Data-centre operators who keep large files on hard drives pay for every unit of rack height. They need a 4U network storage unit that holds sixty 3.5-inch drives and serves them over Ethernet day and night.

One technician looks after it. Drives, controllers and power supplies are changed by hand, without tools, while the unit runs in a full rack, and the other drives stay in service. Drives are reached from the cold aisle, controllers and supplies from the hot aisle. Any one controller, supply or fan may fail without stopping service. For installation the drives are taken out and two people lift the unit onto the rack's shelf rails.

It is a mid-priced product: cost matters, but less than uptime. About 1,500 are needed a year. Processes and suppliers are open.

| Need | Target or limit |
|---|---|
| Rack, 19-inch 4U | ears 482.6 mm wide, holes 465.1 mm apart, 450 mm between posts, 177.8 mm high |
| Overall depth, handles included | 1,000 mm at most |
| Units above and below | fronts stand up to 30 mm before the rack's face |
| Drives | 60 SAS, 147 x 101.6 x 26.1 mm, up to 0.75 kg and 8 W each |
| Mass without drives | 65 kg at most |
| Hand force in any swap | 50 N at most |
| Cooling | inlet 0 to 35 °C, front to rear; air warms by 20 K at most at full load with one fan stopped |
| Power supplies | CRPS, 185 x 73.5 x 40 mm, 12 V out, C14 inlet, 100 to 240 V; one carries the unit |
| Ports | eight SFP+, four mini-SAS HD, two RJ45 |
| Standards | safety IEC 62368-1; emissions EN 55032 class A |

## Design

**1. What the brief adds up to**

- Drives: 60 x 0.75 = 45 kg.
- Heat: drives 480 W, two 35 W processors, six 8 W expander chips, two 7 W SAS chips and four 30 W fans make 732 W. With memory and conversion losses I take 800 W.
- Air: 800 / (1.2 x 1,005 x 20) = 0.033 m³/s, so at least 33 l/s with a fan stopped.
- Mass: I carry 56.5 kg without drives, half on each side handle: 56.5 x 9.81 / 2 = 277 N, taken as 280 N.

**2. Sixty drives that one person can reach**

Front-loaded drives fail on count: four across (406 mm) and six high (157 mm) make 24. A seventh layer needs 183 mm.

Drives standing on their plugs under a lid fit, but then the whole unit must roll out for each swap: 56.5 + 45 = 101.5 kg, with every rear cable following.

I choose three drawers of twenty, four across and five deep. Only 15 kg of drives moves at a time. Across the body, three drawers of 123.2 mm, six slide lanes of 9.6 and two dividers of 1.2 make 429.6 mm. A liner of 1.5, a gap of 6 and a side of 1.5 at each edge bring it to 447.6. The gaps hold the ears' legs, the nuts and the bezel's clips.

Upright, a drive spans z 13.5 to 160.5 mm. The tray's catch ends at 173.35, which leaves 1.45 under the top panel.

**3. Getting the last row out from under the unit above**

The rearmost tray ends 567.3 mm behind the rack's face, and the unit above stands 30 mm before it, so the drawer must travel 597.3 mm. A three-quarter slide of 610 mm would leave that tray 110 mm inside. Three-member slides travel their full 610 mm and leave 12.7 mm to spare. They carry 50 kg a pair, lock when out, and disconnect. A quarter-turn lock puts a cam through the divider or liner.

**4. Drives that run while the drawer moves**

Connectors that part would stop twenty drives, so a cable chain rolls above each right slide: 9 mm wide in the 9.6 mm lane. A drawer draws (20 x 8 + 2 x 8) / 12 = 14.7 A. Two cores of 4 mm² lose about 0.13 V per metre of run. One chain carries one data cable and one pair of cores, so damage there takes out twenty drives. The lane has no width for a second chain, so the buyer must be asked whether that risk may stand.

**5. One lever seats and lifts each drive**

Each drive is fixed in a PC-ABS V0 tray. Its lever reaches 94 mm back from the pin. In front of the pin, at 5.5 mm, the toe bears in a window of the guide wall with about 17 times the hand's force. The guides on the two faces of each wall have gaps of 6.6 and 4.6 mm, so a reversed tray cannot enter. Drives stand at 29 mm pitch, which leaves 2.9 mm between them for air. Foam cushions push each drive up against its toe.

**6. Three decks behind the drives**

Two full-width controllers stacked over the supplies would take 40 + 2 x 42 = 124 of the 173 mm inside. The 49 mm left is too low for 80 mm fans. Side by side, the controllers need one deck: supplies below, controllers in the middle, four fans above.

- The bulkhead carries the midplane, and its windows send part of the air through the controllers.
- Each fan has two counter-rotating rotors and a shutter that closes when it stops, so air does not run back through it.
- Each controller's ejector presses its plug home at about 4 to 1, then swings down as a bail.
- The fan deck is the controllers' roof, so the canisters have no lids.

**7. Lifting**

Wire handles of 6 mm fold into the sides. Raised, each leg carries 140 N at 39 mm: 5,460 / 21.2 = 258 MPa. Normalised C45 yields at roughly 340 MPa, and a margin of 1.3 is too thin for lifting. So the wire is 42CrMo4, hardened and tempered to yield at 900 MPa, 3.5 times the stress. Cups, keepers and rivets must pass a pull at three times the load. Die-cast ear handles draw the unit forward with 200 N each.

**8. Making it at 1,500 a year**

- *Chassis, panels, dividers, deck, drawer walls, canisters:* galvanised steel, 0.8 to 1.5 mm, turret punched, and bent where needed. One thickness per piece and inside radii of one thickness.
- *Ears, spine, grips, ejectors, lock cams, flash covers:* laser cut, and bent where needed. The ears are powder coated, with the legs masked for earth.
- *Guide walls (27,000), host blanks, handle cups:* progressive die, which also forms guides and collars.
- *Trays and levers (90,000 each, and those for spare drives), bezel, housings, light pipes:* injection moulded, with draft and even walls.
- *Ear handles and handle keepers:* zinc die casting.
- *Side handles:* bent wire, hardened, nickel plated and baked.
- *Seals, cushions, thermal pads:* die-cut sheet.
- *Heat sinks:* aluminium, skived or extruded; their springs are coiled from stainless wire.
- *Boards:* FR4, reflow soldered.
- *Bought:* supplies, fans, shutters, slides, chains, locks, connectors, drives, memory, fasteners.

**9. Order of assembly**

1. Press nuts, studs and standoffs into the sheets.
2. Put bay walls, shelf, fan deck and spine into the chassis, then the bulkhead with its midplane.
3. Add dividers, handle cups and liners, with chain ends and seals already on them. Rivet, and screw on the ears.
4. Fit fan trays and slides.
5. Build the drawers, screw them to the slides and connect their chains.
6. Close the top panel and fan cover.
7. Push in controllers, levers down, then the supplies.
8. Screw drives into trays and lower them into the drawers, opened in turn.
9. Snap on the bezel; test earth, slots and firmware.

**10. Check against the brief**

The model below still lacks two changes that I call for among the weak spots: the drawers' interlock and stronger trays. Both hold up its release.

| Target | Verdict |
|---|---|
| Rack | Met: ears 482.6, holes 465.1, height 176. The fan cover's lips go inside the chassis's sides, which leaves (450 - 447.6) / 2 = 1.2 mm a side between posts. Outside, they would leave at most 1.2 - 0.8 = 0.4 mm, and a bent lip can vary by more |
| Depth | Met: 895 mm of 1,000, from ear handles to supply handles |
| Clearing the unit above | Met: last tray 42.7 mm before the rack's face, the unit above 30 |
| Sixty drives | Met: 3 x 20 |
| Mass | Met: 56.5 kg of 65 |
| Hand force | Missed at the drives: a tray is sized for 20 N, not for the 50 N a hand may use. To be tested elsewhere: at a controller, 50 N gives about 200 N on the plug |
| Swaps without tools | Met for controllers, supplies and drives in trays. Screwing a bare drive into a tray takes a screwdriver, so spare drives are supplied in trays. That the other drives stay in service meanwhile is to be tested |
| Cooling | To be tested. Estimate: 76 l/s with one fan stopped |
| One supply enough | Met if the drives spin up in turn: 1,600 W against 800 W; at 100 V the inlet's 10 A still bring 1,000 W |
| One controller or fan lost | To be tested |
| Ports | Met: two controllers, each with four SFP+, two mini-SAS HD and one RJ45 |
| Safety | Missed: nothing keeps the other drawers shut while one is out. All else is to be tested |
| Emissions | To be tested, and at risk: drawer fronts and fan cover have no gaskets, and must get them if the test fails |
| Cost | Not costed |

Weak spots, all still open:

- Fans come out from above, so in a full rack the unit must be taken out to change one, which stops service. Question to the buyer: is a planned stop allowed, or must fans come out at the rear, with a new deck and grille?
- There is no interlock between drawers. With all three out, an unbolted unit tips. A mechanical interlock must let out only one at a time; whether it fits past slides and cables is to be checked.
- An open drawer stands outside the fans' air, so its time open is limited: the controllers read the temperatures of its drives and expander chips, and flash the status lights before one gets too hot. How long that leaves for a swap is to be measured.
- Only about half the air is estimated to pass between the drives, and the drawers' expander chips may reach about 93 °C at 35 °C inlet. Before release that must be compared with the chips' limit; if it is too hot, their heat sinks must grow.
- The rear grille is a low band of about 7,900 mm², so the fans' air must turn down to it. The pressure lost there is to be worked out against the fans' curve; if it costs too much air, the grille must be enlarged.
- A tray is sized for a 20 N pull. A stuck drive pulled with 50 N would put about 65 MPa into its bridge, more than PC-ABS stands. Bridge and lever must bear those 50 N; their sections are to be worked out, and height is short.

design.py (build123d, millimetres) builds the pieces and their assembly, and ends with product, the parts list, where each made piece names the folder of its shop programs. Its other words: bodies: what moves as one, the first standing still; joins: how the copies of a body hold; joints: a tree, each at 0 in the pose drawn; stops: copies that meet at the end of a range; followers: pushed along until they touch; cables: drawn only; order: each copy with the way it comes from, and how far; show: about six seconds of the product at work; limbs: a latch, tab or flap that bends as part of its piece; yearly: how many are made in a year; spec: the ratings, loads, sizes and flows of such a product. Part 1 of 3:

FILE: design.py
"""4U 60-bay network storage unit: three drawers of twenty drives, two controllers, two supplies."""
from functools import partial
from math import cos, hypot, radians, sqrt, tan

from build123d import *


# Sheet, fasteners and boards
T_CASE, T, T_THIN, T_COVER, T_EAR, T_BOARD = 1.5, 1.2, 1.0, 0.8, 2.0, 1.6
HOLE, SINK_D, SINK_CONE, COLLAR_H = 3.2, 5.6, 120, 1.1  # rivets of 3, flush M3 screws and their tapped collars
CLINCH_D, CLINCH_M4_D = 4.2, 5.4  # holes of self-clinching M3 nuts and standoffs, and of M4 nuts
UP, DOWN, FORE, AFT, RIGHT, LEFT = (0, 0, 1), (0, 0, -1), (0, -1, 0), (0, 1, 0), (1, 0, 0), (-1, 0, 0)
SIDES = (-1, 1)

# Chassis; its origin lies under the middle of the ears' back faces
W, H, D = 447.6, 176, 840.9
OUT, IN, ROOF = W / 2, W / 2 - T_CASE, H - T
FRONT, SEAM, BACK = T_EAR, 700, D - T_CASE
LEDGE, LEDGE_END, POST_X, COVER_LIP, COVER_PLAY, COVER_HOLE = 14, SEAM + 15, 212, 10, 0.5, 3.6
BEAD_Y, BEAD_Z, BEAD = 450, 120, (78, 2, 1.5)
FLOOR_TABS, FLOOR_TAB_W = (96, 198), 5
DIMPLE_D, DIMPLE_H, LINER_END, LINER_TABS, LINER_TAB_W = 8, 6, 500, (14, 68), 12
LINER_X, SEAL, SEAL_Y = IN - DIMPLE_H - T_CASE, (165, 10, 8), 410
POCKET_Y, POCKET_Z, POCKET = 576.5, 122, (127, 80)
CUP_R = 9
BAIL_D, BAIL_W, BAIL_DROP, BAIL_Z, BAIL_R, BAIL_END, BAIL_STOP = 6, 100, 43, 135, 10, 40, 115
KEEPER_X, KEEPER_T, KEEPER_H, KEEPER_GROOVE, KEEPER_L = IN - DIMPLE_H, 2, 38, BAIL_D + 0.3, BAIL_W - 2 * BAIL_R + 2.4
BAIL_X = KEEPER_X + KEEPER_GROOVE / 2

# Ears, status lights and bezel
EAR_X, EAR_EDGE, EAR_LEG, RACK_HOLES, RACK_HOLE_Z = 241.3, 0.5, 40, 465.1, 37.3
HANDLE_X, HANDLE_W, HANDLE_H, HANDLE_OUT, HANDLE_SPAN, HANDLE_WEB = 227.1, 6, 120.8, 26, 96, (-2.5, -0.8)
STATUS_W, STATUS_H, STATUS_D, STATUS_WALL = 17.3, 54, 10, 1.5
STATUS_X, STATUS_Z = EAR_X - STATUS_W / 2, H - EAR_EDGE - STATUS_H / 2
STATUS_BOSSES, STATUS_HOLE, STATUS_HEAD, LEAD_Z = [(-4.6, 21.5), (0, -21.5)], 2.4, 4.4, -14
LIGHT, LIGHTS = (7, 3), [(2.3, 18.9 - 5.3 * i) for i in range(6)]
BEZEL_X, BEZEL_Z, BEZEL_Y, BEZEL_WALL = 223.4, H / 2 - EAR_EDGE, -26, 2.2
FACE_X, FACE_Z, FACE_R, RIM_Y, VENT_DEPTH = 182, 62.5, 40, -7.5, 9.5
VENT_PITCH, VENT_W, VENT_TIP, VENT_Z = 60.5, 51.5, 209, (67.3, 83.3)
SLOT_X, SLOT_Z = (198, 213), (40, 48)
CLIP_X, CLIP_T, CLIP_W, CLIP_Y, CLIP_ROOT, CLIP_BARB = IN - T_EAR - 0.5, 2.9, 12, 18, -6.3, 1.8
PEG_Z = (T_CASE + 2.3, ROOF - T_CASE - 2.3)

# Drawers; their origin lies on the chassis floor line, in the middle of the bay
PITCH = (2 * LINER_X + T) / 3
SLIDE_W, SLIDE_H, SLIDE_L, SLIDE_Y, SLIDE_Z, STROKE = 9.6, 35, 610, 8, 42.5, 610  # the last row comes out past the bezel of the unit above
SLIDE_HOLES, RUNNER_HOLES = {-1: (30, 290, 460), 1: (50, 310, 480)}, (80, 265, 520)
BAY_X, DRAWER_X = (PITCH - T) / 2, (PITCH - T) / 2 - SLIDE_W
DRAWER_Z, DRAWER_TOP, DRAWER_END = 3.8, 172.5, 618
FRONT_HEX, FRONT_HEX_PITCH, FRONT_RIB, FRONT_RIB_AT, FRONT_RIVET_Z = 4.3, 5.6, (54, 3, 0.8), (-15, 10.5), (12, 145)
GRIP_X, GRIP_Z, GRIP_Y, HOOK_X, NOTCH_W, NOTCH_Z = 55, 151, -19, 35, 4.6, 162.5
LOCK_X, LOCK_Z, LOCK_D, LOCK_FLATS = 45, 103, 16, 13
CAM_Y, CAM_T, CAM_L, CAM_W, CAM_TIP, CAM_SQUARE = 9.2, 3, 29, 20, 12, 8
CHAIN_W, CHAIN_H, CHAIN_R, CHAIN_END_L, CHAIN_HOLES = 9, 17, 38, 24, [(4, 11.5), (13, 11.5)]  # a cable chain runs above each drawer's right slide
CHAIN_LOW = SLIDE_Z + (SLIDE_H + CHAIN_H) / 2 + 0.5
CHAIN_HIGH, FIXED_END, MOVING_END = CHAIN_LOW + 2 * CHAIN_R, LINER_END - 30, 574
BAFFLE_Y, BAFFLES = 596, {-1: [(64, DRAWER_TOP - 1.5)], 1: [(CHAIN_LOW + 16, CHAIN_HIGH - 15.5), (CHAIN_HIGH + 9.5, DRAWER_TOP - 1.5)]}
DRIVE_T, DRIVE_W, DRIVE_L = 26.1, 101.6, 147  # 3.5-inch drive, SFF-8301
DRIVE_HOLE_X, DRIVE_HOLES = 6.35 - DRIVE_T / 2, (28.5, 130.1)
PLUG_X, PLUG_Y, SOCKET_H = 3.5 - DRIVE_T / 2, -20.68, 4.1  # SAS plug, SFF-8482, placed to SFF-8323; the label of the drive looks toward +x
SLOT_PITCH, ROW_PITCH, FIRST_WALL = 29, 110, 18
COLUMNS = [SLOT_PITCH * (i - 1.5) for i in range(4)]
WALLS = [FIRST_WALL + ROW_PITCH * i for i in range(6)]
ROWS = [y + ROW_PITCH / 2 for y in WALLS[:-1]]
BOARD_Z = DRAWER_Z + 4
DRIVE_Z = BOARD_Z + T_BOARD + SOCKET_H
GUIDE_L, GUIDE_H, GUIDES = 24, 1.8, {1: (6.6, (48, 120)), -1: (4.6, (76, 146))}  # gap and heights on each face
WALL_TABS, WALL_FOOT, WALL_HALF, CUSHION, SEAT_GAP = (19, 158), 10, COLUMNS[-1] + 8.5, (104, 9, 4), 0.5
EXPANDERS, EXPANDER_H = [(x, 599) for x in (-27, 19)], 2.5

# Drive tray; its origin is the middle of the drive's plug end
TRAY_X, TRAY_Y, RAIL_T, RIB_Y, RAIL_FOOT, NOSE_Z, BRIDGE_Z = 12, DRIVE_W / 2 + 0.1, 1.6, 54.3, 20, (2, 14), DRIVE_L + 2.2
LEVER_X, PIVOT_Y, PIVOT_Z, PIN_D, LEVER_W, LEVER_L, LEVER_TOP, LEVER_STOP = -6.5, -49.5, 155, 2.5, 7, 94, 2.8, 60
FORK, TOE_TOP, TOE_L, TOE_SOLE = LEVER_W / 2 + 0.35, 0.8, 7.3, [(-6.8, -1.6), (-1.5, -4.2)]
CATCH_X, CATCH_T, CATCH_BARB, CATCH_ROOT, CATCH_END, CATCH_STOP, POST_Y = LEVER_X + LEVER_W / 2 + 0.4, 2.5, 1.7, 16, 49, 3.5, (3, 8)
WEB_X = (LEVER_X - LEVER_W / 2 - 0.25, -TRAY_X)
LAMP_X, LAMP_Y, LAMP_PEGS, LAMP_PEG_D = 9.5, TRAY_Y + 0.7, (45, 138), 2

# Rear bays
BULKHEAD_Y, MIDPLANE_Y, MIDPLANE_T, MIDPLANE_X, MIDPLANE_Z = 632, 638, 2.4, 195, (5, 112)
BAY_Y, SHELF_Z, DECK_Z, SHELF_X, SHELF_END, DECK_TIE = 658, 42.3, 86, OUT - 12, 854, 825
MID_BACK, DECK_VENT = MIDPLANE_Y + MIDPLANE_T, (58, 692, 76, 40)
PSU_W, PSU_H, PSU_L, PSU_PLAY, CARD_Z = 73.5, 40, 185, 0.4, 8.5  # CRPS
PSU_X = T / 2 + PSU_PLAY + PSU_W / 2
PSU_CATCH_Y, PSU_CATCH_Z = D - 12, 16
GRILLE_HEX, GRILLE_PITCH, GRILLE_Z, GRILLE_COLUMNS, GRILLE_ROWS = 6.5, 8.2, 100.3, 45, 5
SWITCH_X, SWITCH_Z, SWITCH_BOX, SWITCH_WALL, SWITCH_D, SWITCH_BOSS = 192, 150.5, (17, 45, 10.5), 1.8, 5.2, 14
FAN, FAN_L, FAN_HOLES, FAN_Y, FAN_Z, FAN_X, FAN_TRAY_X, FAN_TRAY_W = 80, 56, 71.5, 746, 130, 48, 111, 218
GUARD_HEX, GUARD_PITCH, GROMMET_D, FAN_LEAD_Z, SHUTTER_L, FAN_PLUG_Y = 8.1, 9.4, 8, 12, 12, -12

# Controller; its origin lies on the chassis floor line, in the middle of the bay
NODE_X, NODE_HALF, NODE_Z, NODE_TOP = (SHELF_X - T + T / 2) / 2, 102.5, SHELF_Z + T, 85.3
NODE_BOARD_Z = NODE_Z + 6
PORT_Z, FACE_HALF, FACE_DEPTH = NODE_BOARD_Z + T_BOARD, NODE_HALF - T_THIN, 18
NODE_RIB, NODE_RIB_AT = (156, 4, 2.2), (757, 61)
HINGE_Y, HINGE_Z, HINGE_D, THUMB_Z, FERRULE_D, EJECT_OUT = 846, 54, 4, 98, 5.6, 861
EJECT_X, EJECT_TOE, EJECT_STOP = NODE_HALF + 0.2 + T_CASE, (-0.5, 3.6), 105
EJECT_HEEL = (SHELF_END - HINGE_Y + 0.4, 16)
# Ports: middle across, width, height, depth, underside
PORTS = {"sas": (54.4, 23.4, 12.6, 36, PORT_Z), "usb": (29, 14, 7, 17, PORT_Z + 1), "console": (10, 8, 4, 9, PORT_Z),
         "sfp": (-30.7, 58.7, 9.55, 48.8, PORT_Z), "lan": (-87.7, 18.4, 12.8, 22, 48.5)}
SFP_PITCH, FACE_LAMPS, RESET_X = 14.6, (96, 92, 74.5, 70), -73.5
SFP_MOUTH = (14, 8.95)
SFP_FLOOR, SFP_CARD_Z = (PORTS["sfp"][2] - SFP_MOUTH[1]) / 2, 2.75  # INF-8074: the middle of a module's card over the cage's floor
SFP_NOSE, SFP_POST = 7.1, 0.65  # INF-8074: the cage overhangs the board's edge, and a module's latch post bends the tongue in its floor down
SFP_LAMPS = [PORTS["sfp"][0] + SFP_PITCH * (i - 1.5) + s * 3.2 for i in range(4) for s in SIDES]
PORT_LAMPS = [PORTS["sas"][0] + s * 5.5 for s in SIDES] + SFP_LAMPS
BLANK_X, BLANK_W, BLANK_Z = (4.8, -64.3), 66, 64.6
FLASH_X, FLASH_W, FLASH_Z, FLASH_SCREW_Z, FLASH_Y = 83.3, 29, 61, 58, 803
CPU_X, CPU_Y, CPU_H, PAD, PAD_R, PAD_T = -35, 690, 3, 28, 1, 0.5
SINK_L, SINK_HALF, SINK_BASE, SINK_HOLE, FIN_T, FIN_PITCH, FIN_H, FINS = 56, 40, 4, 4.5, 0.6, 2.5, 25, 23
SINK_Z = PORT_Z + CPU_H + PAD_T
SPRING_D, SPRING_WIRE, SPRING_FITTED, SPRING_FREE = 6.2, 0.8, 9, 12
DIMM_X, DIMM_Y, DIMM_L = (14, 23, 32, 41), 731, 133.35
LINK_X, LINK_W, LINK_H, GUIDE_PIN_X, GUIDE_PIN_Z, BACKUP_AT, SAS_AT = 68, 40, 18, -82, PORT_Z + 6, (78, 756), (-58, 737)
LINK_Z = PORT_Z + LINK_H / 2
BACKUP_HOLES, BLOCK_HOLES, FOOT_T = [(0, -35), (0, 35)], [(0, 20), (0, 28)], 3


def at(point, way=UP):
    """The place of a fastener: the middle of the face under its head, which looks along way."""
    return Location(Plane(point, z_dir=way))


def on_sides(spots, x=OUT, look=1):
    return [at((s * x, y, z), (s * look, 0, 0)) for s in SIDES for y, z in spots]


def behind(screws, grip):
    """The places of nuts behind sheets that are so thick together."""
    return [screw * Pos(0, 0, -grip) * Rot(180, 0, 0) for screw in screws]


DRAWERS = [Pos(PITCH * i, 0, 0) for i in (-1, 0, 1)]
NODES = [Pos(s * NODE_X, 0, 0) for s in SIDES]
SUPPLIES = [Pos(s * PSU_X, D, T_CASE) for s in SIDES]
FAN_TRAYS = [Pos(s * FAN_TRAY_X, FAN_Y, FAN_Z) for s in SIDES]
STATUSES = [Pos(s * STATUS_X, -T_EAR, STATUS_Z) for s in SIDES]
SLOTS = [Pos(x, y, DRIVE_Z) for y in ROWS for x in COLUMNS]

DIVIDER_RIVET_X, DIVIDER_RIVET_Y = T / 2 + 6.5, range(25, 600, 114)
DIVIDER_TABS = (124, 164)
BAY_WALL_X = PSU_X + PSU_W / 2 + PSU_PLAY
BAY_RIVETS = [(s * (BAY_WALL_X + 9), y) for s in SIDES for y in (675, 805)]
TOP_SPOTS = [(s * PITCH / 2 + DIVIDER_RIVET_X, y) for s in SIDES for y in DIVIDER_RIVET_Y] + [(x, BULKHEAD_Y - 7) for x in (-150, 0, 150)]
FLOOR_RIVETS = [at((x, y, 0), DOWN) for x, y in TOP_SPOTS + BAY_RIVETS]
TOP_SCREWS = [at((x, y, H)) for x, y in TOP_SPOTS]
LEDGE_SCREWS = [at((s * (OUT - 9), y, H)) for s in SIDES for y in range(25, SEAM, 132)]
LINER_RIVETS = on_sides([(y, z) for y in (205, 437) for z in (25, 60)] + [(y, z) for y in (60, 250, 380) for z in (102, 157)] + [(60, 25), (146, 52), (255, 48)])
CUP_RIVETS = on_sides([(POCKET_Y + s * (POCKET[0] / 2 + 6), POCKET_Z + k * 30) for s in SIDES for k in SIDES])
WALL_RIVETS = on_sides([(BULKHEAD_Y - 7, 21), (BULKHEAD_Y - 7, 56), (D - 12, 19)])
WALL_STANDOFFS = on_sides([(D - 12, 55)], look=-1)
SHELF_SCREWS = on_sides([(D - 12, 55)], SHELF_X - T, -1)
SHELF_RIVETS = [at((x, y, SHELF_Z + T)) for x, y in BAY_RIVETS]
KEEPER_RIVETS = [at((KEEPER_X - T_CASE, POCKET_Y + s * 33, BAIL_Z + k * 13), LEFT) for s in SIDES for k in SIDES]
POST_RIVETS = [at((s * 216.3, D, z), AFT) for s in SIDES for z in (96, 165.5)]
SPINE_RIVETS = [at((7.7, BACK, z), AFT) for z in (139, 167)]
BULKHEAD_RIVETS = [at((x, BULKHEAD_Y, z), FORE) for x, z in ((7.7, 122), (7.7, 160), (-205, 96), (205, 96))]
DIVIDER_RIVETS = [at((s * PITCH / 2 + DIVIDER_RIVET_X, BULKHEAD_Y + T, z), AFT) for s in SIDES for z in DIVIDER_TABS]
COVER_SCREWS = [at((s * x, y, ROOF + T_COVER)) for x, y in ((OUT - 9, SEAM + 8), (100, BACK - 9)) for s in SIDES]
EAR_SCREWS = on_sides([(33, z) for z in (20, 70, 120, 156)])
HANDLE_SCREWS = [at((s * HANDLE_X, 0, EAR_EDGE + (HANDLE_H + k * HANDLE_SPAN) / 2), AFT) for s in SIDES for k in SIDES]
STATUS_SCREWS = [box * at((x, T_EAR, z), AFT) for box in STATUSES for x, z in STATUS_BOSSES]
THUMB_SEATS = [node * at((0, BACK, THUMB_Z), AFT) for node in NODES]
SWITCH_SCREWS = [at((SWITCH_X, BACK - T, SWITCH_Z + s * SWITCH_BOSS), FORE) for s in SIDES]
MIDPLANE_HOLES = [(s * x, z) for s in SIDES for x, z in ((6, 97), (122, 107), (188, 75), (188, 12), (82, 12), (12, 45), (82, 45), (140, 45))] + [(0, 19)]
MIDPLANE_WINDOWS = [(s * NODE_X - 16, 68, 116, 24) for s in SIDES] + [(s * PSU_X, 29, 60, 18) for s in SIDES]
DRAWER_PLUGS, DATA_PLUGS = [(x, 95) for x in (-92, 52, 160)], [(x, 92) for x in (-165, -42, 108)]
POWER_INLET, DATA_INLET, PLUG_PEG_D, PLUG_PEGS = (47.5, 591), (-51, 599), 3, [(s * 6.17, 3) for s in SIDES]  # Mega-Fit plugs
FAN_HEADERS, STATUS_HEADERS, SWITCH_HEADER = [(x, 100) for x in (-160, -35, 25, 105)], [(s * 187, 100) for s in SIDES], (90, 100)
FAN_STUDS = [(s * 92, -16) for s in SIDES]
FAN_PLUG_RIVETS = [at((0, -T, z), FORE) for z in (-12, -3)]
FAN_SOCKET_RIVETS = [tray * at((s * 13, FAN_PLUG_Y, DECK_Z - FAN_Z), DOWN) for tray in FAN_TRAYS for s in SIDES]
SHUTTER_SCREWS = [at((s * FAN_X + k * FAN_HOLES / 2, T + FAN_L + SHUTTER_L, k * FAN_HOLES / 2), AFT) for s in SIDES for k in SIDES]
FAN_SCREWS = [at((s * FAN_X + i * FAN_HOLES / 2, 0, k * FAN_HOLES / 2), FORE) for s in SIDES for i in SIDES for k in SIDES]
SLIDE_SCREWS = [at((s * (BAY_X - T), y, SLIDE_Z), (-s, 0, 0)) for s in SIDES for y in SLIDE_HOLES[s]]
RAIL_NUTS = [behind([place], T + (T_CASE if abs(place.position.X) > PITCH else T))[0] for place in (bay * screw for bay in DRAWERS for screw in SLIDE_SCREWS)]
RUNNER_SCREWS = on_sides([(y, SLIDE_Z) for y in RUNNER_HOLES], DRAWER_X - T, -1)
GUIDE_SCREWS = [at((s * DRAWER_X, y + 7, WALL_TABS[k]), (s, 0, 0)) for s, k in ((-1, 0), (-1, 1), (1, 1)) for y in WALLS]
FLANGE_SCREWS = [at((DRAWER_X + T, y + 7, WALL_TABS[0]), RIGHT) for y in WALLS]
MOVING_END_SCREWS = [at((DRAWER_X - T, MOVING_END + y, CHAIN_HIGH - z), LEFT) for y, z in CHAIN_HOLES]
DIVIDER_SCREWS, LINER_SCREWS = ([at((x, FIXED_END + y, CHAIN_LOW + z), RIGHT) for y, z in CHAIN_HOLES] for x in (T / 2, LINER_X + T_CASE))
FRONT_RIVETS = [at((x, FRONT, z), FORE) for x in (-53.8, 66.3) for z in FRONT_RIVET_Z]
GRIP_SCREWS = [at((x, FRONT - T_CASE, 165.5), FORE) for x in (-24, 33)]
BOARD_HOLES = [(x + PLUG_X + SLOT_PITCH / 2, y + PLUG_Y) for x in COLUMNS[::2] for y in ROWS] + [(x, 610) for x in (-4, POWER_INLET[0])]
DRIVE_SCREWS = [at((DRIVE_HOLE_X, s * (TRAY_Y + RAIL_T - 0.06), z), (0, s, 0)) for s in SIDES for z in DRIVE_HOLES]
NODE_HOLES = [(-92, 805), (-30, 780), (8, 818), (3, 745), (92, 706), (75, 815)]
FOOT_HOLES = [(x + u, y + v) for (x, y), spots in ((BACKUP_AT, BACKUP_HOLES), ((GUIDE_PIN_X, BAY_Y), BLOCK_HOLES)) for u, v in spots]
SINK_HOLES = [(i * (SINK_HALF - 5), k * (SINK_L / 2 - 7)) for i in SIDES for k in SIDES]
NODE_POSTS = NODE_HOLES + FOOT_HOLES + [(CPU_X + u, CPU_Y + v) for u, v in SINK_HOLES]
HINGES, HINGE_ENDS, HINGE_FLARE = on_sides([(HINGE_Y, HINGE_Z)], FACE_HALF, -1), on_sides([(HINGE_Y, HINGE_Z)], EJECT_X), 4.2
FACE_SCREWS = on_sides([(D - 10, 74), (D - 10, 51)], NODE_HALF)
BLANK_HOLES = [at((s * 22, D - 9, NODE_TOP)) for s in SIDES]
BLANK_SCREWS = [Pos(x, 0, 0) * place for x in BLANK_X for place in BLANK_HOLES]
FLASH_SCREW = at((FLASH_X, D + T_THIN, FLASH_SCREW_Z), AFT)

# Screws that go into sheet run in hardened self-clinching nuts, or in tapped collars where they are seldom undone
LEDGE_NUTS, DECK_NUTS = behind(COVER_SCREWS[:2], T_COVER + T_CASE), behind(COVER_SCREWS[2:], T_COVER + T) + behind(THUMB_SEATS, T)
EAR_NUTS, GRIP_NUTS = behind(EAR_SCREWS, T_CASE + T_EAR), behind(GRIP_SCREWS, T_CASE + T)
FACE_NUTS, BLANK_NUTS = behind(FACE_SCREWS + [FLASH_SCREW], 2 * T_THIN), behind(BLANK_SCREWS, 2 * T_THIN)
LEDGE_COLLARS, BULKHEAD_COLLARS = behind(LEDGE_SCREWS, T + T_CASE), behind(TOP_SCREWS[-3:], 2 * T)
DIVIDER_COLLARS = [at((DIVIDER_RIVET_X, y, ROOF - T), DOWN) for y in DIVIDER_RIVET_Y]
GUIDE_COLLARS = on_sides([(7, z) for z in WALL_TABS], DRAWER_X - T - T_THIN, -1)

# Features. Across X a sketch reads (y, z), across Y (x, z), across Z (x, y).
def pad(axis, start, end, places, shape, *sizes, taper=0, mode=Mode.ADD):
    """Sketches the shape at each place and extrudes it along the axis from start to end."""
    way, plane = Vector([float(a == axis) for a in "XYZ"]), {"X": Plane.YZ, "Y": Plane.XZ, "Z": Plane.XY}[axis]
    with BuildSketch(Plane(way * start, plane.x_dir, plane.z_dir)) as outline:
        with Locations(*places):
            shape(*sizes)
    extrude(outline.sketch, abs(end - start), dir=way * (end - start), taper=taper, mode=mode)


cut = partial(pad, mode=Mode.SUBTRACT)
HERE = [(0, 0)]


def block(x, y, z, mode=Mode.ADD):
    """A box between two values on each axis; a single value stands for plus and minus."""
    spans = [v if isinstance(v, tuple) else (-v, v) for v in (x, y, z)]
    with Locations([tuple((a + b) / 2 for a, b in spans)]):
        Box(*(abs(b - a) for a, b in spans), mode=mode)


clear = partial(block, mode=Mode.SUBTRACT)


def profile(points, radius=0):
    Polygon(*points, align=None)
    if radius:
        fillet(vertices(), radius)


def hexagon(across_flats):
    RegularPolygon(across_flats / 2, 6, major_radius=False, rotation=90)

def honeycomb(x, z, pitch, columns, rows):
    return [(x + pitch * (i + k % 2 / 2), z + k * pitch * sqrt(3) / 2) for k in range(rows) for i in range(columns)]


def bent(points, t):
    """The section of a sheet that lies left of the points, bent square with an inside radius of one thickness."""
    near = [Vector(p) for p in points]
    left = [Vector(a.Y - b.Y, b.X - a.X).normalized() * t for a, b in zip(near, near[1:])]
    far = [p + a + b for p, a, b in zip(near, [Vector(), *left], [*left, Vector()])]
    profile(near + far[::-1])
    for p, q, a, b in zip(near[1:], far[1:], left, left[1:]):
        for corner, radius in zip((q, p) if a.cross(b).Z > 0 else (p, q), (t, 2 * t)):
            fillet(vertices().sort_by_distance(corner)[0], radius)


def fold(axis, start, end, points, t=T):
    pad(axis, start, end, HERE, bent, points, t)


def turned(points, places=(Pos(),), mode=Mode.ADD):
    """Revolves (radius, z) points about z, at each place."""
    with BuildSketch(Plane.XZ) as section:
        profile(points)
    with Locations(*places):
        add(Solid.revolve(section.sketch.face(), 360, Axis.Z), mode=mode)


def holes(places, d=HOLE, depth=4):
    turned([(0, depth), (d / 2, depth), (d / 2, -depth), (0, -depth)], places, Mode.SUBTRACT)


def countersinks(places, d=SINK_D, hole=HOLE, cone=SINK_CONE):
    turned([(0, 0.2), (d / 2, 0.2), (d / 2, 0), (hole / 2, (hole - d) / 2 / tan(radians(cone / 2))), (hole / 2, -3), (0, -3)], places, Mode.SUBTRACT)


def collars(places, t):
    """Tapped M3, drawn out of a sheet so thick."""
    turned([(0, 0), (1.5 + t / 2, 0), (1.5 + t / 2, COLLAR_H), (0, COLLAR_H)], places)
    holes(places, 3)


def emboss(axis, face, way, t, places, h, shape, *sizes):
    """Raises a form with walls at 45 degrees by h from the sheet's face; the sizes are those at its foot."""
    pad(axis, face, face + way * h, places, shape, *sizes, taper=45)
    cut(axis, face - way * t, face + way * (h - t), places, shape, *sizes, taper=45)


def rib(axis, face, way, t, place, length, width, h, turn=0):
    emboss(axis, face, way, t, [place], h, SlotOverall, length + 2 * h, width + 2 * h, turn)


def handed(part, side):
    return part if side > 0 else mirror(part, Plane.YZ)


# Chassis
def make_chassis():
    with BuildPart() as p:
        fold("Y", FRONT, D - 2 * T_CASE, [(LEDGE - OUT, ROOF), (-OUT, ROOF), (-OUT, 0), (OUT, 0), (OUT, ROOF), (OUT - LEDGE, ROOF)], T_CASE)
        clear(OUT, (LEDGE_END, D), (ROOF - 4, H))
        clear(OUT, (D - 4, D), (0, 4))
        fold("Z", 4, ROOF - 4, [(OUT, D - 9), (OUT, D), (POST_X, D)], T_CASE)
        fold("Z", 4, ROOF - 4, [(-POST_X, D), (-OUT, D), (-OUT, D - 9)], T_CASE)
        block(POST_X, (D - 9, D), (0, T_CASE))
        cut("Z", 0, T_CASE, [(s * x, D) for s in SIDES for x in FLOOR_TABS], Rectangle, FLOOR_TAB_W + 0.6, 2 * (T_CASE + T + 0.3))
        cut("X", -OUT, OUT, [(POCKET_Y, POCKET_Z)], Rectangle, *POCKET)
        cut("X", -OUT, OUT, [(LINER_END - T_CASE / 2, z) for z in LINER_TABS], Rectangle, T_CASE + 0.5, LINER_TAB_W + 0.6)
        for s in SIDES:
            rib("X", s * IN, -s, T_CASE, (BEAD_Y, BEAD_Z), *BEAD, turn=90)
        countersinks(FLOOR_RIVETS + LINER_RIVETS + CUP_RIVETS + WALL_RIVETS + EAR_SCREWS)
        collars(LEDGE_COLLARS, T_CASE)
        holes(POST_RIVETS)
        holes(WALL_STANDOFFS + LEDGE_NUTS, CLINCH_D)
    return p.part


def make_top_panel():
    with BuildPart() as p:
        block(OUT, (FRONT, SEAM), (ROOF, H))
        countersinks(TOP_SCREWS + LEDGE_SCREWS)
    return p.part


def make_fan_cover():  # without EMI gaskets, like the drawers' fronts
    """Its lips go inside the chassis's sides, between the ledges and the rear posts."""
    x, top = IN - COVER_PLAY, ROOF + T_COVER
    with BuildPart() as p:
        fold("Y", LEDGE_END + 1, D - 4, [(x, top - COVER_LIP), (x, top), (-x, top), (-x, top - COVER_LIP)], T_COVER)
        block(x - 2, (SEAM + 0.4, D), (ROOF, top))
        countersinks(COVER_SCREWS, hole=COVER_HOLE)
    return p.part


def cam_slot():
    """Where a drawer's lock engages."""
    cut("X", -OUT, OUT, [(CAM_Y + 4, LOCK_Z + 4)], Rectangle, 9.6, CAM_W + 6)


def make_liner(side=1):
    """The inner wall that carries an outer drawer's slide."""
    with BuildPart() as p:
        block((LINER_X, LINER_X + T_CASE), (FRONT, LINER_END - 4), (T_CASE + 0.5, ROOF - 4))
        for z in LINER_TABS:
            fold("Z", z - LINER_TAB_W / 2, z + LINER_TAB_W / 2, [(OUT, LINER_END), (LINER_X, LINER_END), (LINER_X, LINER_END - 9)], T_CASE)
        emboss("X", LINER_X + T_CASE, 1, T_CASE, [(r.position.Y, r.position.Z) for r in LINER_RIVETS if r.position.X > 0], DIMPLE_H, Circle, DIMPLE_D / 2 + DIMPLE_H)
        holes(LINER_RIVETS)
        cut("X", LINER_X, IN, [(y, SLIDE_Z) for y in SLIDE_HOLES[side]], Circle, CLINCH_M4_D / 2)
        if side > 0:
            countersinks(LINER_SCREWS)
            cam_slot()
    return handed(p.part, side)


def foam(length, width, thickness):
    with BuildPart() as p:
        pad("Z", 0, thickness, HERE, RectangleRounded, length, width, PAD_R)
    return p.part


def make_liner_seal():
    """Squeezed by a quarter, it keeps the air from passing between liner and side."""
    return foam(*SEAL)


def make_divider():
    """Its tabs hang it on the bulkhead; floor and top panel take the moment of an open drawer."""
    tip, y = DIVIDER_RIVET_X + 5, BULKHEAD_Y - T
    with BuildPart() as p:
        fold("Y", FRONT, DRAWER_END, [(tip, ROOF), (-T / 2, ROOF), (-T / 2, T_CASE), (tip, T_CASE)])
        block(T / 2, (DRAWER_END, y - 3), (DIVIDER_TABS[0] - 5.5, DIVIDER_TABS[1] + 5.5))
        for z in DIVIDER_TABS:
            fold("Z", z - 5.5, z + 5.5, [(T / 2, DRAWER_END), (T / 2, y), (tip, y)])
        cut("Z", 0, H / 2, [(DIVIDER_RIVET_X, y) for y in DIVIDER_RIVET_Y], Circle, HOLE / 2)
        collars(DIVIDER_COLLARS, T)
        cut("Y", y, BULKHEAD_Y, [(DIVIDER_RIVET_X, z) for z in DIVIDER_TABS], Circle, HOLE / 2)
        cut("X", -T, T, [(y, SLIDE_Z) for s in SIDES for y in SLIDE_HOLES[s]], Circle, CLINCH_M4_D / 2)
        cam_slot()
        countersinks(DIVIDER_SCREWS)
    return p.part


def make_bulkhead():
    """Carries the midplane; its upper windows are small enough to send a share of the air through the controllers."""
    y, lip = BULKHEAD_Y + T, BULKHEAD_Y - 12
    with BuildPart() as p:
        fold("X", -OUT + LEDGE + 1, OUT - LEDGE - 1, [(lip, T_CASE), (y, T_CASE), (y, ROOF), (lip, ROOF)])
        block(LINER_X - 1, (BULKHEAD_Y, y), (5, ROOF - 4))
        fold("Z", 8, 68, [(IN, lip), (IN, y), (-IN, y), (-IN, lip)])
        cut("Y", BULKHEAD_Y, y, [(s * x, 138) for s in SIDES for x in (36, 150)], Rectangle, 36, 28)
        for x, z, w, h in MIDPLANE_WINDOWS:
            cut("Y", BULKHEAD_Y, y, [(x, z)], Rectangle, w, h)
        cut("Y", BULKHEAD_Y, y, DRAWER_PLUGS, Rectangle, 22, 22)
        cut("Y", BULKHEAD_Y, y, DATA_PLUGS, Rectangle, 34, 10)
        cut("Y", BULKHEAD_Y, y, MIDPLANE_HOLES, Circle, CLINCH_D / 2)
        holes(FLOOR_RIVETS + WALL_RIVETS + BULKHEAD_RIVETS + DIVIDER_RIVETS)
        collars(BULKHEAD_COLLARS, T)
    return p.part


def supply_catch(x):
    """The window that a supply's latch springs into."""
    cut("X", x - T, x + T, [(PSU_CATCH_Y - 4, PSU_CATCH_Z + T_CASE)], Rectangle, 9, 12)


def make_bay_wall(side=1):
    """The blank panel beside the supplies, and the wall of their bay."""
    x, tip = BAY_WALL_X, BAY_WALL_X + 14
    with BuildPart() as p:
        fold("Y", BAY_Y, BACK - 4, [(tip, SHELF_Z), (x, SHELF_Z), (x, T_CASE), (tip, T_CASE)])
        fold("Z", T_CASE + 3.2, SHELF_Z - 3.2, [(IN, D - 18), (IN, BACK), (x, BACK), (x, BACK - 9)])
        block((x + 15, POST_X), (BACK - T, BACK), (T_CASE + 0.2, SHELF_Z - 0.2))
        pad("Y", BACK - T, BACK, [(tab, 2.2) for tab in FLOOR_TABS], Rectangle, FLOOR_TAB_W, 4)
        supply_catch(x)
        holes(FLOOR_RIVETS + SHELF_RIVETS + WALL_RIVETS)
    return handed(p.part, side)


def make_shelf():
    """The controllers' floor and outer guides, slit for the spine, with slots for the ejectors' toes. Its tabs meet the card edge of a supply that is upside down."""
    toe, key, slot = EJECT_X - T_CASE / 2, D - PSU_L - 0.5 - T, (HINGE_Y + EJECT_TOE[0] - 1, HINGE_Y + EJECT_TOE[1] + 0.05)
    with BuildPart() as p:
        fold("Y", BAY_Y, D - 6, [(-SHELF_X, DECK_Z), (-SHELF_X, SHELF_Z), (SHELF_X, SHELF_Z), (SHELF_X, DECK_Z)])
        block(SHELF_X - 4, (BAY_Y, SHELF_END), (SHELF_Z, NODE_Z))
        block(SHELF_X, (D - 4.5, SHELF_END), (SHELF_Z, NODE_Z))
        cut("Z", SHELF_Z, NODE_Z, [(s * SHELF_X, D - 5.25) for s in SIDES], Rectangle, 8, 1.5)
        clear(T / 2 + 0.3, (BAY_Y, D), (SHELF_Z, NODE_Z))
        cut("Z", SHELF_Z, NODE_Z, [(s * NODE_X + k * toe, sum(slot) / 2) for s in SIDES for k in SIDES], Rectangle, T_CASE + 1, slot[1] - slot[0])
        for s in SIDES:
            fold("X", s * PSU_X - 8, s * PSU_X + 8, [(BAY_Y + 5, NODE_Z), (key, NODE_Z), (key, T_CASE + PSU_H - CARD_Z - 4)])
        countersinks(SHELF_RIVETS + SHELF_SCREWS)
    return p.part


def make_spine():
    """The middle wall of all three rear decks."""
    with BuildPart() as p:
        block(T / 2, (BAY_Y, BACK - 4), (T_CASE, ROOF - T - 0.4))
        block(T / 2, (BAY_Y, D), (T_CASE, DECK_Z))
        fold("Z", 114, 168, [(-T / 2, BAY_Y + 9), (-T / 2, BULKHEAD_Y + T), (13, BULKHEAD_Y + T)])
        fold("Z", 133.5, ROOF - 2 * T - 0.4, [(13, BACK - T), (-T / 2, BACK - T), (-T / 2, BACK - 9)])
        clear(T, (DECK_TIE - 0.3, D), (DECK_Z - 0.2, DECK_Z + T + 0.2))
        supply_catch(0)
        holes(SPINE_RIVETS + BULKHEAD_RIVETS)
    return p.part


def make_fan_deck():
    """The controllers' roof, bent up into the rear grille. It reaches the midplane, so that their air rises only through its vents."""
    x, (vent_x, vent_y, *vent) = IN - BEAD[2] - 0.1, DECK_VENT
    grille = [(-u, z) for u, z in honeycomb(-GRILLE_PITCH * (GRILLE_COLUMNS - 1) / 2, GRILLE_Z, GRILLE_PITCH, GRILLE_COLUMNS, GRILLE_ROWS)]
    with BuildPart() as p:
        fold("X", -x, x, [(BAY_Y - 4, DECK_Z), (BACK, DECK_Z), (BACK, ROOF), (BACK - 15, ROOF)])
        cut("Z", ROOF - 3.2, H, [(s * OUT, BACK) for s in SIDES], Rectangle, 2 * LEDGE + 2, 40)
        block(MIDPLANE_X + 1, (MID_BACK + 0.8, BAY_Y), (DECK_Z, DECK_Z + T))
        for s in SIDES:
            fold("X", s * 198, s * 212, [(BULKHEAD_Y + T, 102), (BULKHEAD_Y + T, DECK_Z), (BAY_Y, DECK_Z)])
        clear(T / 2 + 0.2, (BULKHEAD_Y, DECK_TIE), (DECK_Z, DECK_Z + T))
        cut("Z", DECK_Z, DECK_Z + T, [(s * NODE_X + vent_x, vent_y) for s in SIDES], Rectangle, *vent)
        cut("Z", DECK_Z, DECK_Z + T, [(s * FAN_TRAY_X + u, FAN_Y + v) for s in SIDES for u, v in FAN_STUDS], Circle, 1.5)
        cut("Y", BACK - T, BACK, [(SWITCH_X, SWITCH_Z)], Circle, GROMMET_D / 2)
        holes(POST_RIVETS + SPINE_RIVETS + BULKHEAD_RIVETS + SWITCH_SCREWS)
        holes(DECK_NUTS, CLINCH_D, 2)
        countersinks(FAN_SOCKET_RIVETS)
        cut("Y", BACK - T, BACK, [(u, z) for u, z in grille if hypot(abs(u) - NODE_X, z - THUMB_Z) > 13], hexagon, GRILLE_HEX)
    return p.part


def make_handle_cup():
    with BuildPart() as p:
        pad("X", IN - T_CASE, IN, [(POCKET_Y, POCKET_Z)], Rectangle, POCKET[0] + 22, POCKET[1] + 10)
        emboss("X", IN - T_CASE, -1, T_CASE, [(POCKET_Y, POCKET_Z)], DIMPLE_H, RectangleRounded, *POCKET, CUP_R)
        holes(CUP_RIVETS)
        countersinks(KEEPER_RIVETS, cone=90)
    return p.part


def keeper_groove():
    with BuildPart() as p:
        pad("X", KEEPER_X, KEEPER_X + KEEPER_GROOVE, [(POCKET_Y, BAIL_Z)], Rectangle, KEEPER_L + 2, KEEPER_GROOVE + 0.3, taper=2)
    return p.part


def make_handle_keeper():
    """The side handle's ends turn in its groove. Lifted, the legs bear on its sloping shoulders, with room for the fingers."""
    floor, half, lean = KEEPER_X, KEEPER_GROOVE / 2, radians(BAIL_STOP - 90)
    wide, narrow = BAIL_W + 12, KEEPER_L
    slope = [(x, BAIL_Z + BAIL_D / 2 / cos(lean) + (x - BAIL_X) * tan(lean)) for x in (floor, OUT + 1)]
    raised = lambda top, length, low, high: pad("X", floor, top, [(POCKET_Y, BAIL_Z + (low + high) / 2)], RectangleRounded, length, high - low, 1.5, taper=2)
    with BuildPart() as p:
        raised(OUT, wide - 1, half, 8.5)
        cut("Y", POCKET_Y - wide, POCKET_Y + wide, HERE, profile, slope + [(OUT + 1, BAIL_Z)])
        raised(OUT, narrow, -6.5, 8)
        raised(floor + KEEPER_T, wide, half + 1, KEEPER_H / 2)
        raised(floor + KEEPER_T, narrow - 1, -KEEPER_H / 2, 0)
        add(keeper_groove(), mode=Mode.SUBTRACT)
        cut("X", floor, floor + KEEPER_T, [(r.position.Y, r.position.Z) for r in KEEPER_RIVETS], Circle, HOLE / 2, taper=-2)
    return p.part


def make_side_handle():
    y = BAIL_W / 2
    with BuildPart() as p:
        with BuildLine(Plane.YZ) as path:
            FilletPolyline((BAIL_END - y, 0), (-y, 0), (-y, -BAIL_DROP), (y, -BAIL_DROP), (y, 0), (y - BAIL_END, 0), radius=BAIL_R)
        with BuildSketch(Plane((0, BAIL_END - y, 0), z_dir=FORE)):
            Circle(BAIL_D / 2)
        sweep(path=path.wire())
    return p.part


# Front
def make_ear(side=1):
    """Rack 19, 4U."""
    with BuildPart() as right:
        fold("Z", EAR_EDGE, H - EAR_EDGE, [(IN - T_EAR, EAR_LEG), (IN - T_EAR, -T_EAR), (EAR_X, -T_EAR)], T_EAR)
        fillet(right.edges().filter_by(Axis.Y).group_by(Axis.X)[-1], 1.5)
        for z in (0, H):
            clear((LINER_X, IN + T_EAR + 1), (-T_EAR, EAR_LEG), (z - 5, z + 5))
        cut("Y", -T_EAR, 0, [(RACK_HOLES / 2, RACK_HOLE_Z)], SlotOverall, 9, 6.5)
        clear((LINER_X, IN), (CLIP_Y, CLIP_Y + 8), (H / 2 - CLIP_W / 2 - 1, H / 2 + CLIP_W / 2 + 1))
        clear((LINER_X, STATUS_X + 5), (-T_EAR, 9), (STATUS_Z + LEAD_Z - 3, STATUS_Z + LEAD_Z + 3))  # way for the lights' cable
    with BuildPart() as p:
        add(handed(right.part, side))
        holes(EAR_NUTS, CLINCH_D)
        countersinks(HANDLE_SCREWS, cone=90)
        countersinks(STATUS_SCREWS, STATUS_HEAD, STATUS_HOLE, 90)
    return p.part


def make_ear_handle(tapped=True):
    """Its web stands clear of the head of an M6 rack screw, and its lip of the screwdriver."""
    half, (back, web), hollow = HANDLE_W / 2, HANDLE_WEB, HANDLE_SPAN - 10
    with BuildPart() as p:
        for s in SIDES:
            pad("X", (back + web) / 2, s * half, [(-HANDLE_OUT / 2, 0)], RectangleRounded, HANDLE_OUT, HANDLE_H, 2, taper=1)
        fillet(p.faces().filter_by(Axis.X).edges(), 1)
        cut("X", -half, back, [(-HANDLE_OUT / 2 + 1, 0)], RectangleRounded, HANDLE_OUT - 10, hollow, 2, taper=5)
        cut("X", half, half - 0.7, [(-HANDLE_OUT / 2, 0)], Rectangle, 2 * HANDLE_OUT, hollow + 4, taper=60)
        cut("X", half, web, [(-HANDLE_OUT / 2 + 8, 0)], RectangleRounded, HANDLE_OUT + 4, hollow, 2, taper=5)
        cut("X", half, web, [(9.5 - HANDLE_OUT, s * (HANDLE_H / 2 - 8.5)) for s in SIDES], RectangleRounded, 11, 11, 2, taper=5)  # cored out
        fillet(p.edges().filter_by_position(Axis.X, web - 0.01, web + 0.01).filter_by(lambda edge: edge.center().Y < -0.1), 0.5)
        if tapped:
            cut("Y", 0, -7, [(0, s * HANDLE_SPAN / 2) for s in SIDES], Circle, 1.5)
    return p.part

def shell(w, h, depth, wall):
    """A moulded box, open at y = 0, that stands toward -y."""
    pad("Y", 0, -depth, HERE, RectangleRounded, w, h, 2, taper=1)  # drafted sides
    fillet(faces().sort_by(Axis.Y)[0].edges(), 0.8)
    cut("Y", 0, wall - depth, HERE, RectangleRounded, w - 2 * wall, h - 2 * wall, 0.8, taper=1)

def make_status_housing():
    with BuildPart() as p:
        shell(STATUS_W, STATUS_H, STATUS_D, STATUS_WALL)
        pad("Y", STATUS_WALL - STATUS_D, -T_BOARD, STATUS_BOSSES, Circle, 2.6, taper=1)
        cut("Y", -T_BOARD, STATUS_WALL - STATUS_D, STATUS_BOSSES, Circle, 0.85)
        cut("Y", -STATUS_D, STATUS_WALL - STATUS_D, LIGHTS, RectangleRounded, *LIGHT, 1)
    return p.part


def make_light_pipe():
    back = STATUS_WALL - STATUS_D
    with BuildPart() as p:
        pad("Y", back, -T_BOARD, HERE, RectangleRounded, LIGHT[0] + 1.2, LIGHT[1] + 1.2, 1, taper=1)
        pad("Y", back, -STATUS_D, HERE, RectangleRounded, LIGHT[0] - 0.3, LIGHT[1] - 0.3, 0.9)
        clear(2, (-T_BOARD - 1.4, 0), LIGHT[1])  # room for the lamp
    return p.part


def make_status_board():
    with BuildPart() as p:
        pad("Z", 0, T_BOARD, HERE, RectangleRounded, STATUS_W - 2 * STATUS_WALL - 0.5, STATUS_H - 2 * STATUS_WALL - 0.5, 1)
        cut("Z", 0, T_BOARD, STATUS_BOSSES, Circle, STATUS_HOLE / 2)
    return p.part


def bezel_body(inset=0):
    """The raised face with its slopes and bevels, so far under the skin."""
    top, bevel = (0, -9, BEZEL_Z), (0, BEZEL_Y + 1.5, VENT_Z[0] - 0.7)
    facets = [[(0, BEZEL_Y, FACE_Z), (1, BEZEL_Y, FACE_Z), bevel], [bevel, (1, *bevel[1:]), top], [top, (1, *top[1:]), (0, FRONT, BEZEL_Z + 0.2)],
              [(FACE_X - 4, BEZEL_Y, FACE_Z), (BEZEL_X, RIM_Y, BEZEL_Z - 2.5), (BEZEL_X - 12.5, RIM_Y - 1, BEZEL_Z)]]
    plan = [(0, BEZEL_Y + inset), (FACE_X - 0.2 * inset, BEZEL_Y + inset), (BEZEL_X - inset, RIM_Y + 0.65 * inset), (BEZEL_X - inset + 0.2, FRONT + inset), (0, FRONT + inset)]
    with BuildPart() as p:
        with BuildSketch() as outline:
            profile(plan)
            fillet(outline.vertices().sort_by_distance((FACE_X, BEZEL_Y))[0], FACE_R - inset)
        extrude(amount=H / 2)
        for a, b, c in ([Vector(point) for point in facet] for facet in facets):
            split(bisect_by=Plane(a, z_dir=(b - a).cross(c - a)).offset(-inset), keep=Keep.BOTTOM)
        mirror(about=Plane.YZ)
        mirror(about=Plane.XY)
    return p.part


def bezel_openings(grown=0, taller=0):
    """Seven vents above, seven below and a finger slot at each end, as deep as their collars."""
    low, high, half, last = VENT_Z[0], VENT_Z[1] + taller, VENT_W / 2, 3 * VENT_PITCH - VENT_W / 2
    tip = FACE_X + (VENT_TIP - FACE_X) * (high - low) / (VENT_Z[1] - low)
    vents = [[(VENT_PITCH * i + u, z) for u, z in ((-half, low), (half, low), (half, high), (-half, high))] for i in range(-2, 3)]
    vents += [[(s * u, z) for u, z in ((last, low), (FACE_X, low), (tip, high), (last, high))] for s in SIDES]
    slots = [[(s * u, k * z) for k in SIDES for u, z in list(zip(SLOT_X, SLOT_Z))[::k]] for s in SIDES]
    with BuildPart() as p:
        for points in slots + [[(u, s * z) for u, z in vent] for vent in vents for s in SIDES]:
            with BuildSketch(Plane.XZ.offset(-BEZEL_Y)):
                profile(points, 2)
                offset(amount=grown)
            extrude(amount=BEZEL_Y - FRONT, taper=1)
        add(Pos(0, VENT_DEPTH, 0) * bezel_body(), mode=Mode.SUBTRACT)
    return p.part


def make_bezel():
    """Pegs locate it in the chassis, and two clips snap into the ears."""
    x, y, barb = CLIP_X, CLIP_Y, CLIP_X + CLIP_BARB
    clip = [(x - CLIP_T, RIM_Y - 0.5), (x + 1.5, RIM_Y), (x + 1.5, CLIP_ROOT), (x, CLIP_ROOT), (x, y - 0.2), (barb, y + 1.1), (barb, y + 2), (x - 0.4, y + 6), (x - 1.3, y + 6)]
    body, webs = bezel_body(), bezel_openings(BEZEL_WALL, 5) - bezel_openings(0, 5)
    with BuildPart() as p:
        pegs = [(s * (x - 1.6), z - H / 2) for s in SIDES for z in PEG_Z]
        pad("Y", RIM_Y - 4, y - 6, pegs, Rectangle, 2.4, 4, taper=0.6)
        for u, z in pegs:  # the tips lead in
            k = z / abs(z)
            cut("X", u - 2, u + 2, HERE, profile, [(y - 12, z + 2 * k), (y - 6, z + 2 * k), (y - 6, z - 0.6 * k)])
        pad("Y", RIM_Y - 4, FRONT, [(s * (x - 1.6), k * (BEZEL_Z - 2.6)) for s in SIDES for k in SIDES], Rectangle, 2.4, 2.4, taper=0.6)
        add(Pos(0, -VENT_DEPTH, 0) * body - bezel_body(BEZEL_WALL / 2), mode=Mode.SUBTRACT)
        add(body - (bezel_body(BEZEL_WALL) - webs))
        add(bezel_openings(), mode=Mode.SUBTRACT)
        for s in SIDES:
            clear((s * x, s * OUT), (-T_EAR - 0.2, FRONT), H)
            clear((s * x, s * OUT), (CLIP_ROOT, FRONT), CLIP_W / 2)
            pad("Z", -CLIP_W / 2, CLIP_W / 2, HERE, profile, [(s * u, v) for u, v in clip])
    return p.part


# Drawers
def make_drawer_wall(side=1):
    """The left wall is bent into the floor, whose flange is screwed to the right wall. Baffles at the rear shut the slide's lane against the air."""
    x, y, end = DRAWER_X, FRONT + T, DRAWER_END - 3
    with BuildPart() as p:
        if side < 0:
            fold("Y", y + 3.2, end, [(-x, DRAWER_TOP), (-x, DRAWER_Z), (x + T, DRAWER_Z), (x + T, WALL_TABS[0] + 4.8)])
            cut("Z", 0, BOARD_Z, BOARD_HOLES, Circle, CLINCH_D / 2)
            countersinks(FLANGE_SCREWS)
            tab = [(-x, y + 9), (-x, y), (12.5 - x, y)]
        else:
            block((x - T, x), (y + 3.2, end), (DRAWER_Z + 2 * T + 0.8, DRAWER_TOP))
            clear(x, (0, FIRST_WALL), (LOCK_Z - 12, LOCK_Z + 32))
            holes(FLANGE_SCREWS)
            tab = [(x - T, y + 9), (x - T, y), (BAY_X - 0.4, y)]
        for z, next_tab in zip(FRONT_RIVET_Z, (FRONT_RIVET_Z[1] - 7, DRAWER_TOP)):
            fold("Z", z - 5, z + 7, tab)
            block((side * (x - T), side * x), (y + 0.3, y + 4), (z + 9, next_tab))
        clear(x, (BAFFLE_Y - 3, end), (62, H))
        for face, low, high in [(DRAWER_END, 8, SLIDE_Z - SLIDE_H / 2 - 1)] + [(BAFFLE_Y, *span) for span in BAFFLES[side]]:
            fold("Z", low, high, [(side * x, face - 5), (side * x, face), (side * (BAY_X - 1), face)][::side])
        clear((-BAY_X, 2.5 - BAY_X), (BAFFLE_Y - 2, BAFFLE_Y + 2), (LOCK_Z - 9, LOCK_Z + 9))  # passes the tip of the next drawer's cam
        countersinks(GUIDE_SCREWS + MOVING_END_SCREWS)
        holes(FRONT_RIVETS)
        holes(RUNNER_SCREWS, 4.5)
    return p.part


def make_drawer_front():
    """Perforated for the drives' air."""
    keep = [(LOCK_X, LOCK_Z, 16)] + [(r.position.X, r.position.Z, 7) for r in FRONT_RIVETS]
    vents = [(x, z) for x, z in honeycomb(-43, 10.5, FRONT_HEX_PITCH, 19, 28) if x < 59 and (z > 19 or x > 28) and all(hypot(x - u, z - v) > r for u, v, r in keep)]
    with BuildPart() as p:
        block(BAY_X - 0.4, (FRONT, FRONT + T), (DRAWER_Z, DRAWER_TOP))
        rib("Y", FRONT, -1, T, FRONT_RIB_AT, *FRONT_RIB)
        holes(GRIP_NUTS, CLINCH_D)
        holes(FRONT_RIVETS)
        cut("Y", 0, CAM_Y, [(LOCK_X, LOCK_Z)], RectangleRounded, LOCK_FLATS + 0.3, LOCK_D + 0.3, 2.5)
        cut("Y", 0, CAM_Y, [(x, NOTCH_Z - 5) for x in COLUMNS], Rectangle, NOTCH_W, 10)
        cut("Y", 0, CAM_Y, [(-57.5, 68.5), (-57.5, 123.5)], RectangleRounded, 10, 30, 3)
        cut("Y", 0, CAM_Y, vents, hexagon, FRONT_HEX)
    return p.part


def make_drawer_grip():
    """A hook for the fingers, notched over each column of drives."""
    t = T_CASE
    with BuildPart() as p:
        fold("X", -GRIP_X, GRIP_X, [(GRIP_Y + t, GRIP_Z - 12), (GRIP_Y + t, GRIP_Z - t), (FRONT, GRIP_Z - t), (FRONT, DRAWER_TOP - 1)], t)
        for s in SIDES:
            clear((s * HOOK_X, s * GRIP_X), (GRIP_Y, -9), H)
        for x in COLUMNS:
            clear((x - NOTCH_W / 2, x + NOTCH_W / 2), (-4, FRONT), (GRIP_Z - t, NOTCH_Z))
        holes(GRIP_SCREWS)
    return p.part


def make_guide_wall():
    """Guides the trays of two rows; unlike gaps on its two faces key them against going in reversed. Its foot carries the drives' cushion."""
    x, t = DRAWER_X - T, T_THIN / 2
    with BuildPart() as p:
        fold("X", -WALL_HALF, WALL_HALF, [(-t, DRAWER_TOP), (-t, WALL_FOOT), (12, WALL_FOOT)], T_THIN)
        for z, top in zip(WALL_TABS, (WALL_TABS[0] + 8, DRAWER_TOP)):
            fold("Z", z - 5, top, [(-x, 12), (-x, -t), (x, -t), (x, 12)], T_THIN)
        collars(GUIDE_COLLARS, T_THIN)
        cut("Y", -t, t, [(u + SLOT_PITCH / 2, z) for u in COLUMNS[:-1] for z in (52, 122)], RectangleRounded, 12, 64, 2)
        cut("Y", -t, t, [(u + LEVER_X, DRIVE_Z + PIVOT_Z + TOE_TOP - 3.75) for u in COLUMNS], RectangleRounded, LEVER_W + 2, 7.5, 0.5)
        for way, (gap, heights) in GUIDES.items():
            lips = lambda out: [(u + s * (gap / 2 + out), z) for u in COLUMNS for s in SIDES for z in heights]
            cut("Y", -t, t, lips(T_THIN + GUIDE_H / 2), Rectangle, GUIDE_H, GUIDE_L)
            pad("Y", way * t, way * (t + GUIDE_H), lips(t), Rectangle, T_THIN, GUIDE_L)
    return p.part


def make_drive_cushion():
    """Squeezed by 1.5, it holds a row's drives up against their levers' toes with about 25 N each, and lifts a lever that is freed."""
    return foam(*CUSHION)


def make_lock_cam():
    side = [(-CAM_W / 2, CAM_W / 2), (CAM_W / 2, CAM_W / 2), (CAM_L, CAM_TIP / 2)]
    with BuildPart() as p:
        pad("Y", 0, CAM_T, HERE, profile, side + [(x, -z) for x, z in side[::-1]], 1.5)
        cut("Y", 0, CAM_T, HERE, Rectangle, CAM_SQUARE + 0.3, CAM_SQUARE + 0.3)
    return p.part


def make_drive_board():
    with BuildPart() as p:
        block(DRAWER_X - 3.5, (FIRST_WALL, DRAWER_END), (0, T_BOARD))
        cut("Z", 0, T_BOARD, BOARD_HOLES, Circle, HOLE / 2)
        cut("Z", 0, T_BOARD, [(POWER_INLET[0] + u, POWER_INLET[1] + v) for u, v in PLUG_PEGS], Circle, PLUG_PEG_D / 2)
    return p.part


def make_expander_sink():
    with BuildPart() as p:
        block(19, 16, (0, 2.5))
        pad("Z", 2.5, 29, [(4.6 * i, 0) for i in range(-4, 5)], Rectangle, 1.2, 32)
    return p.part
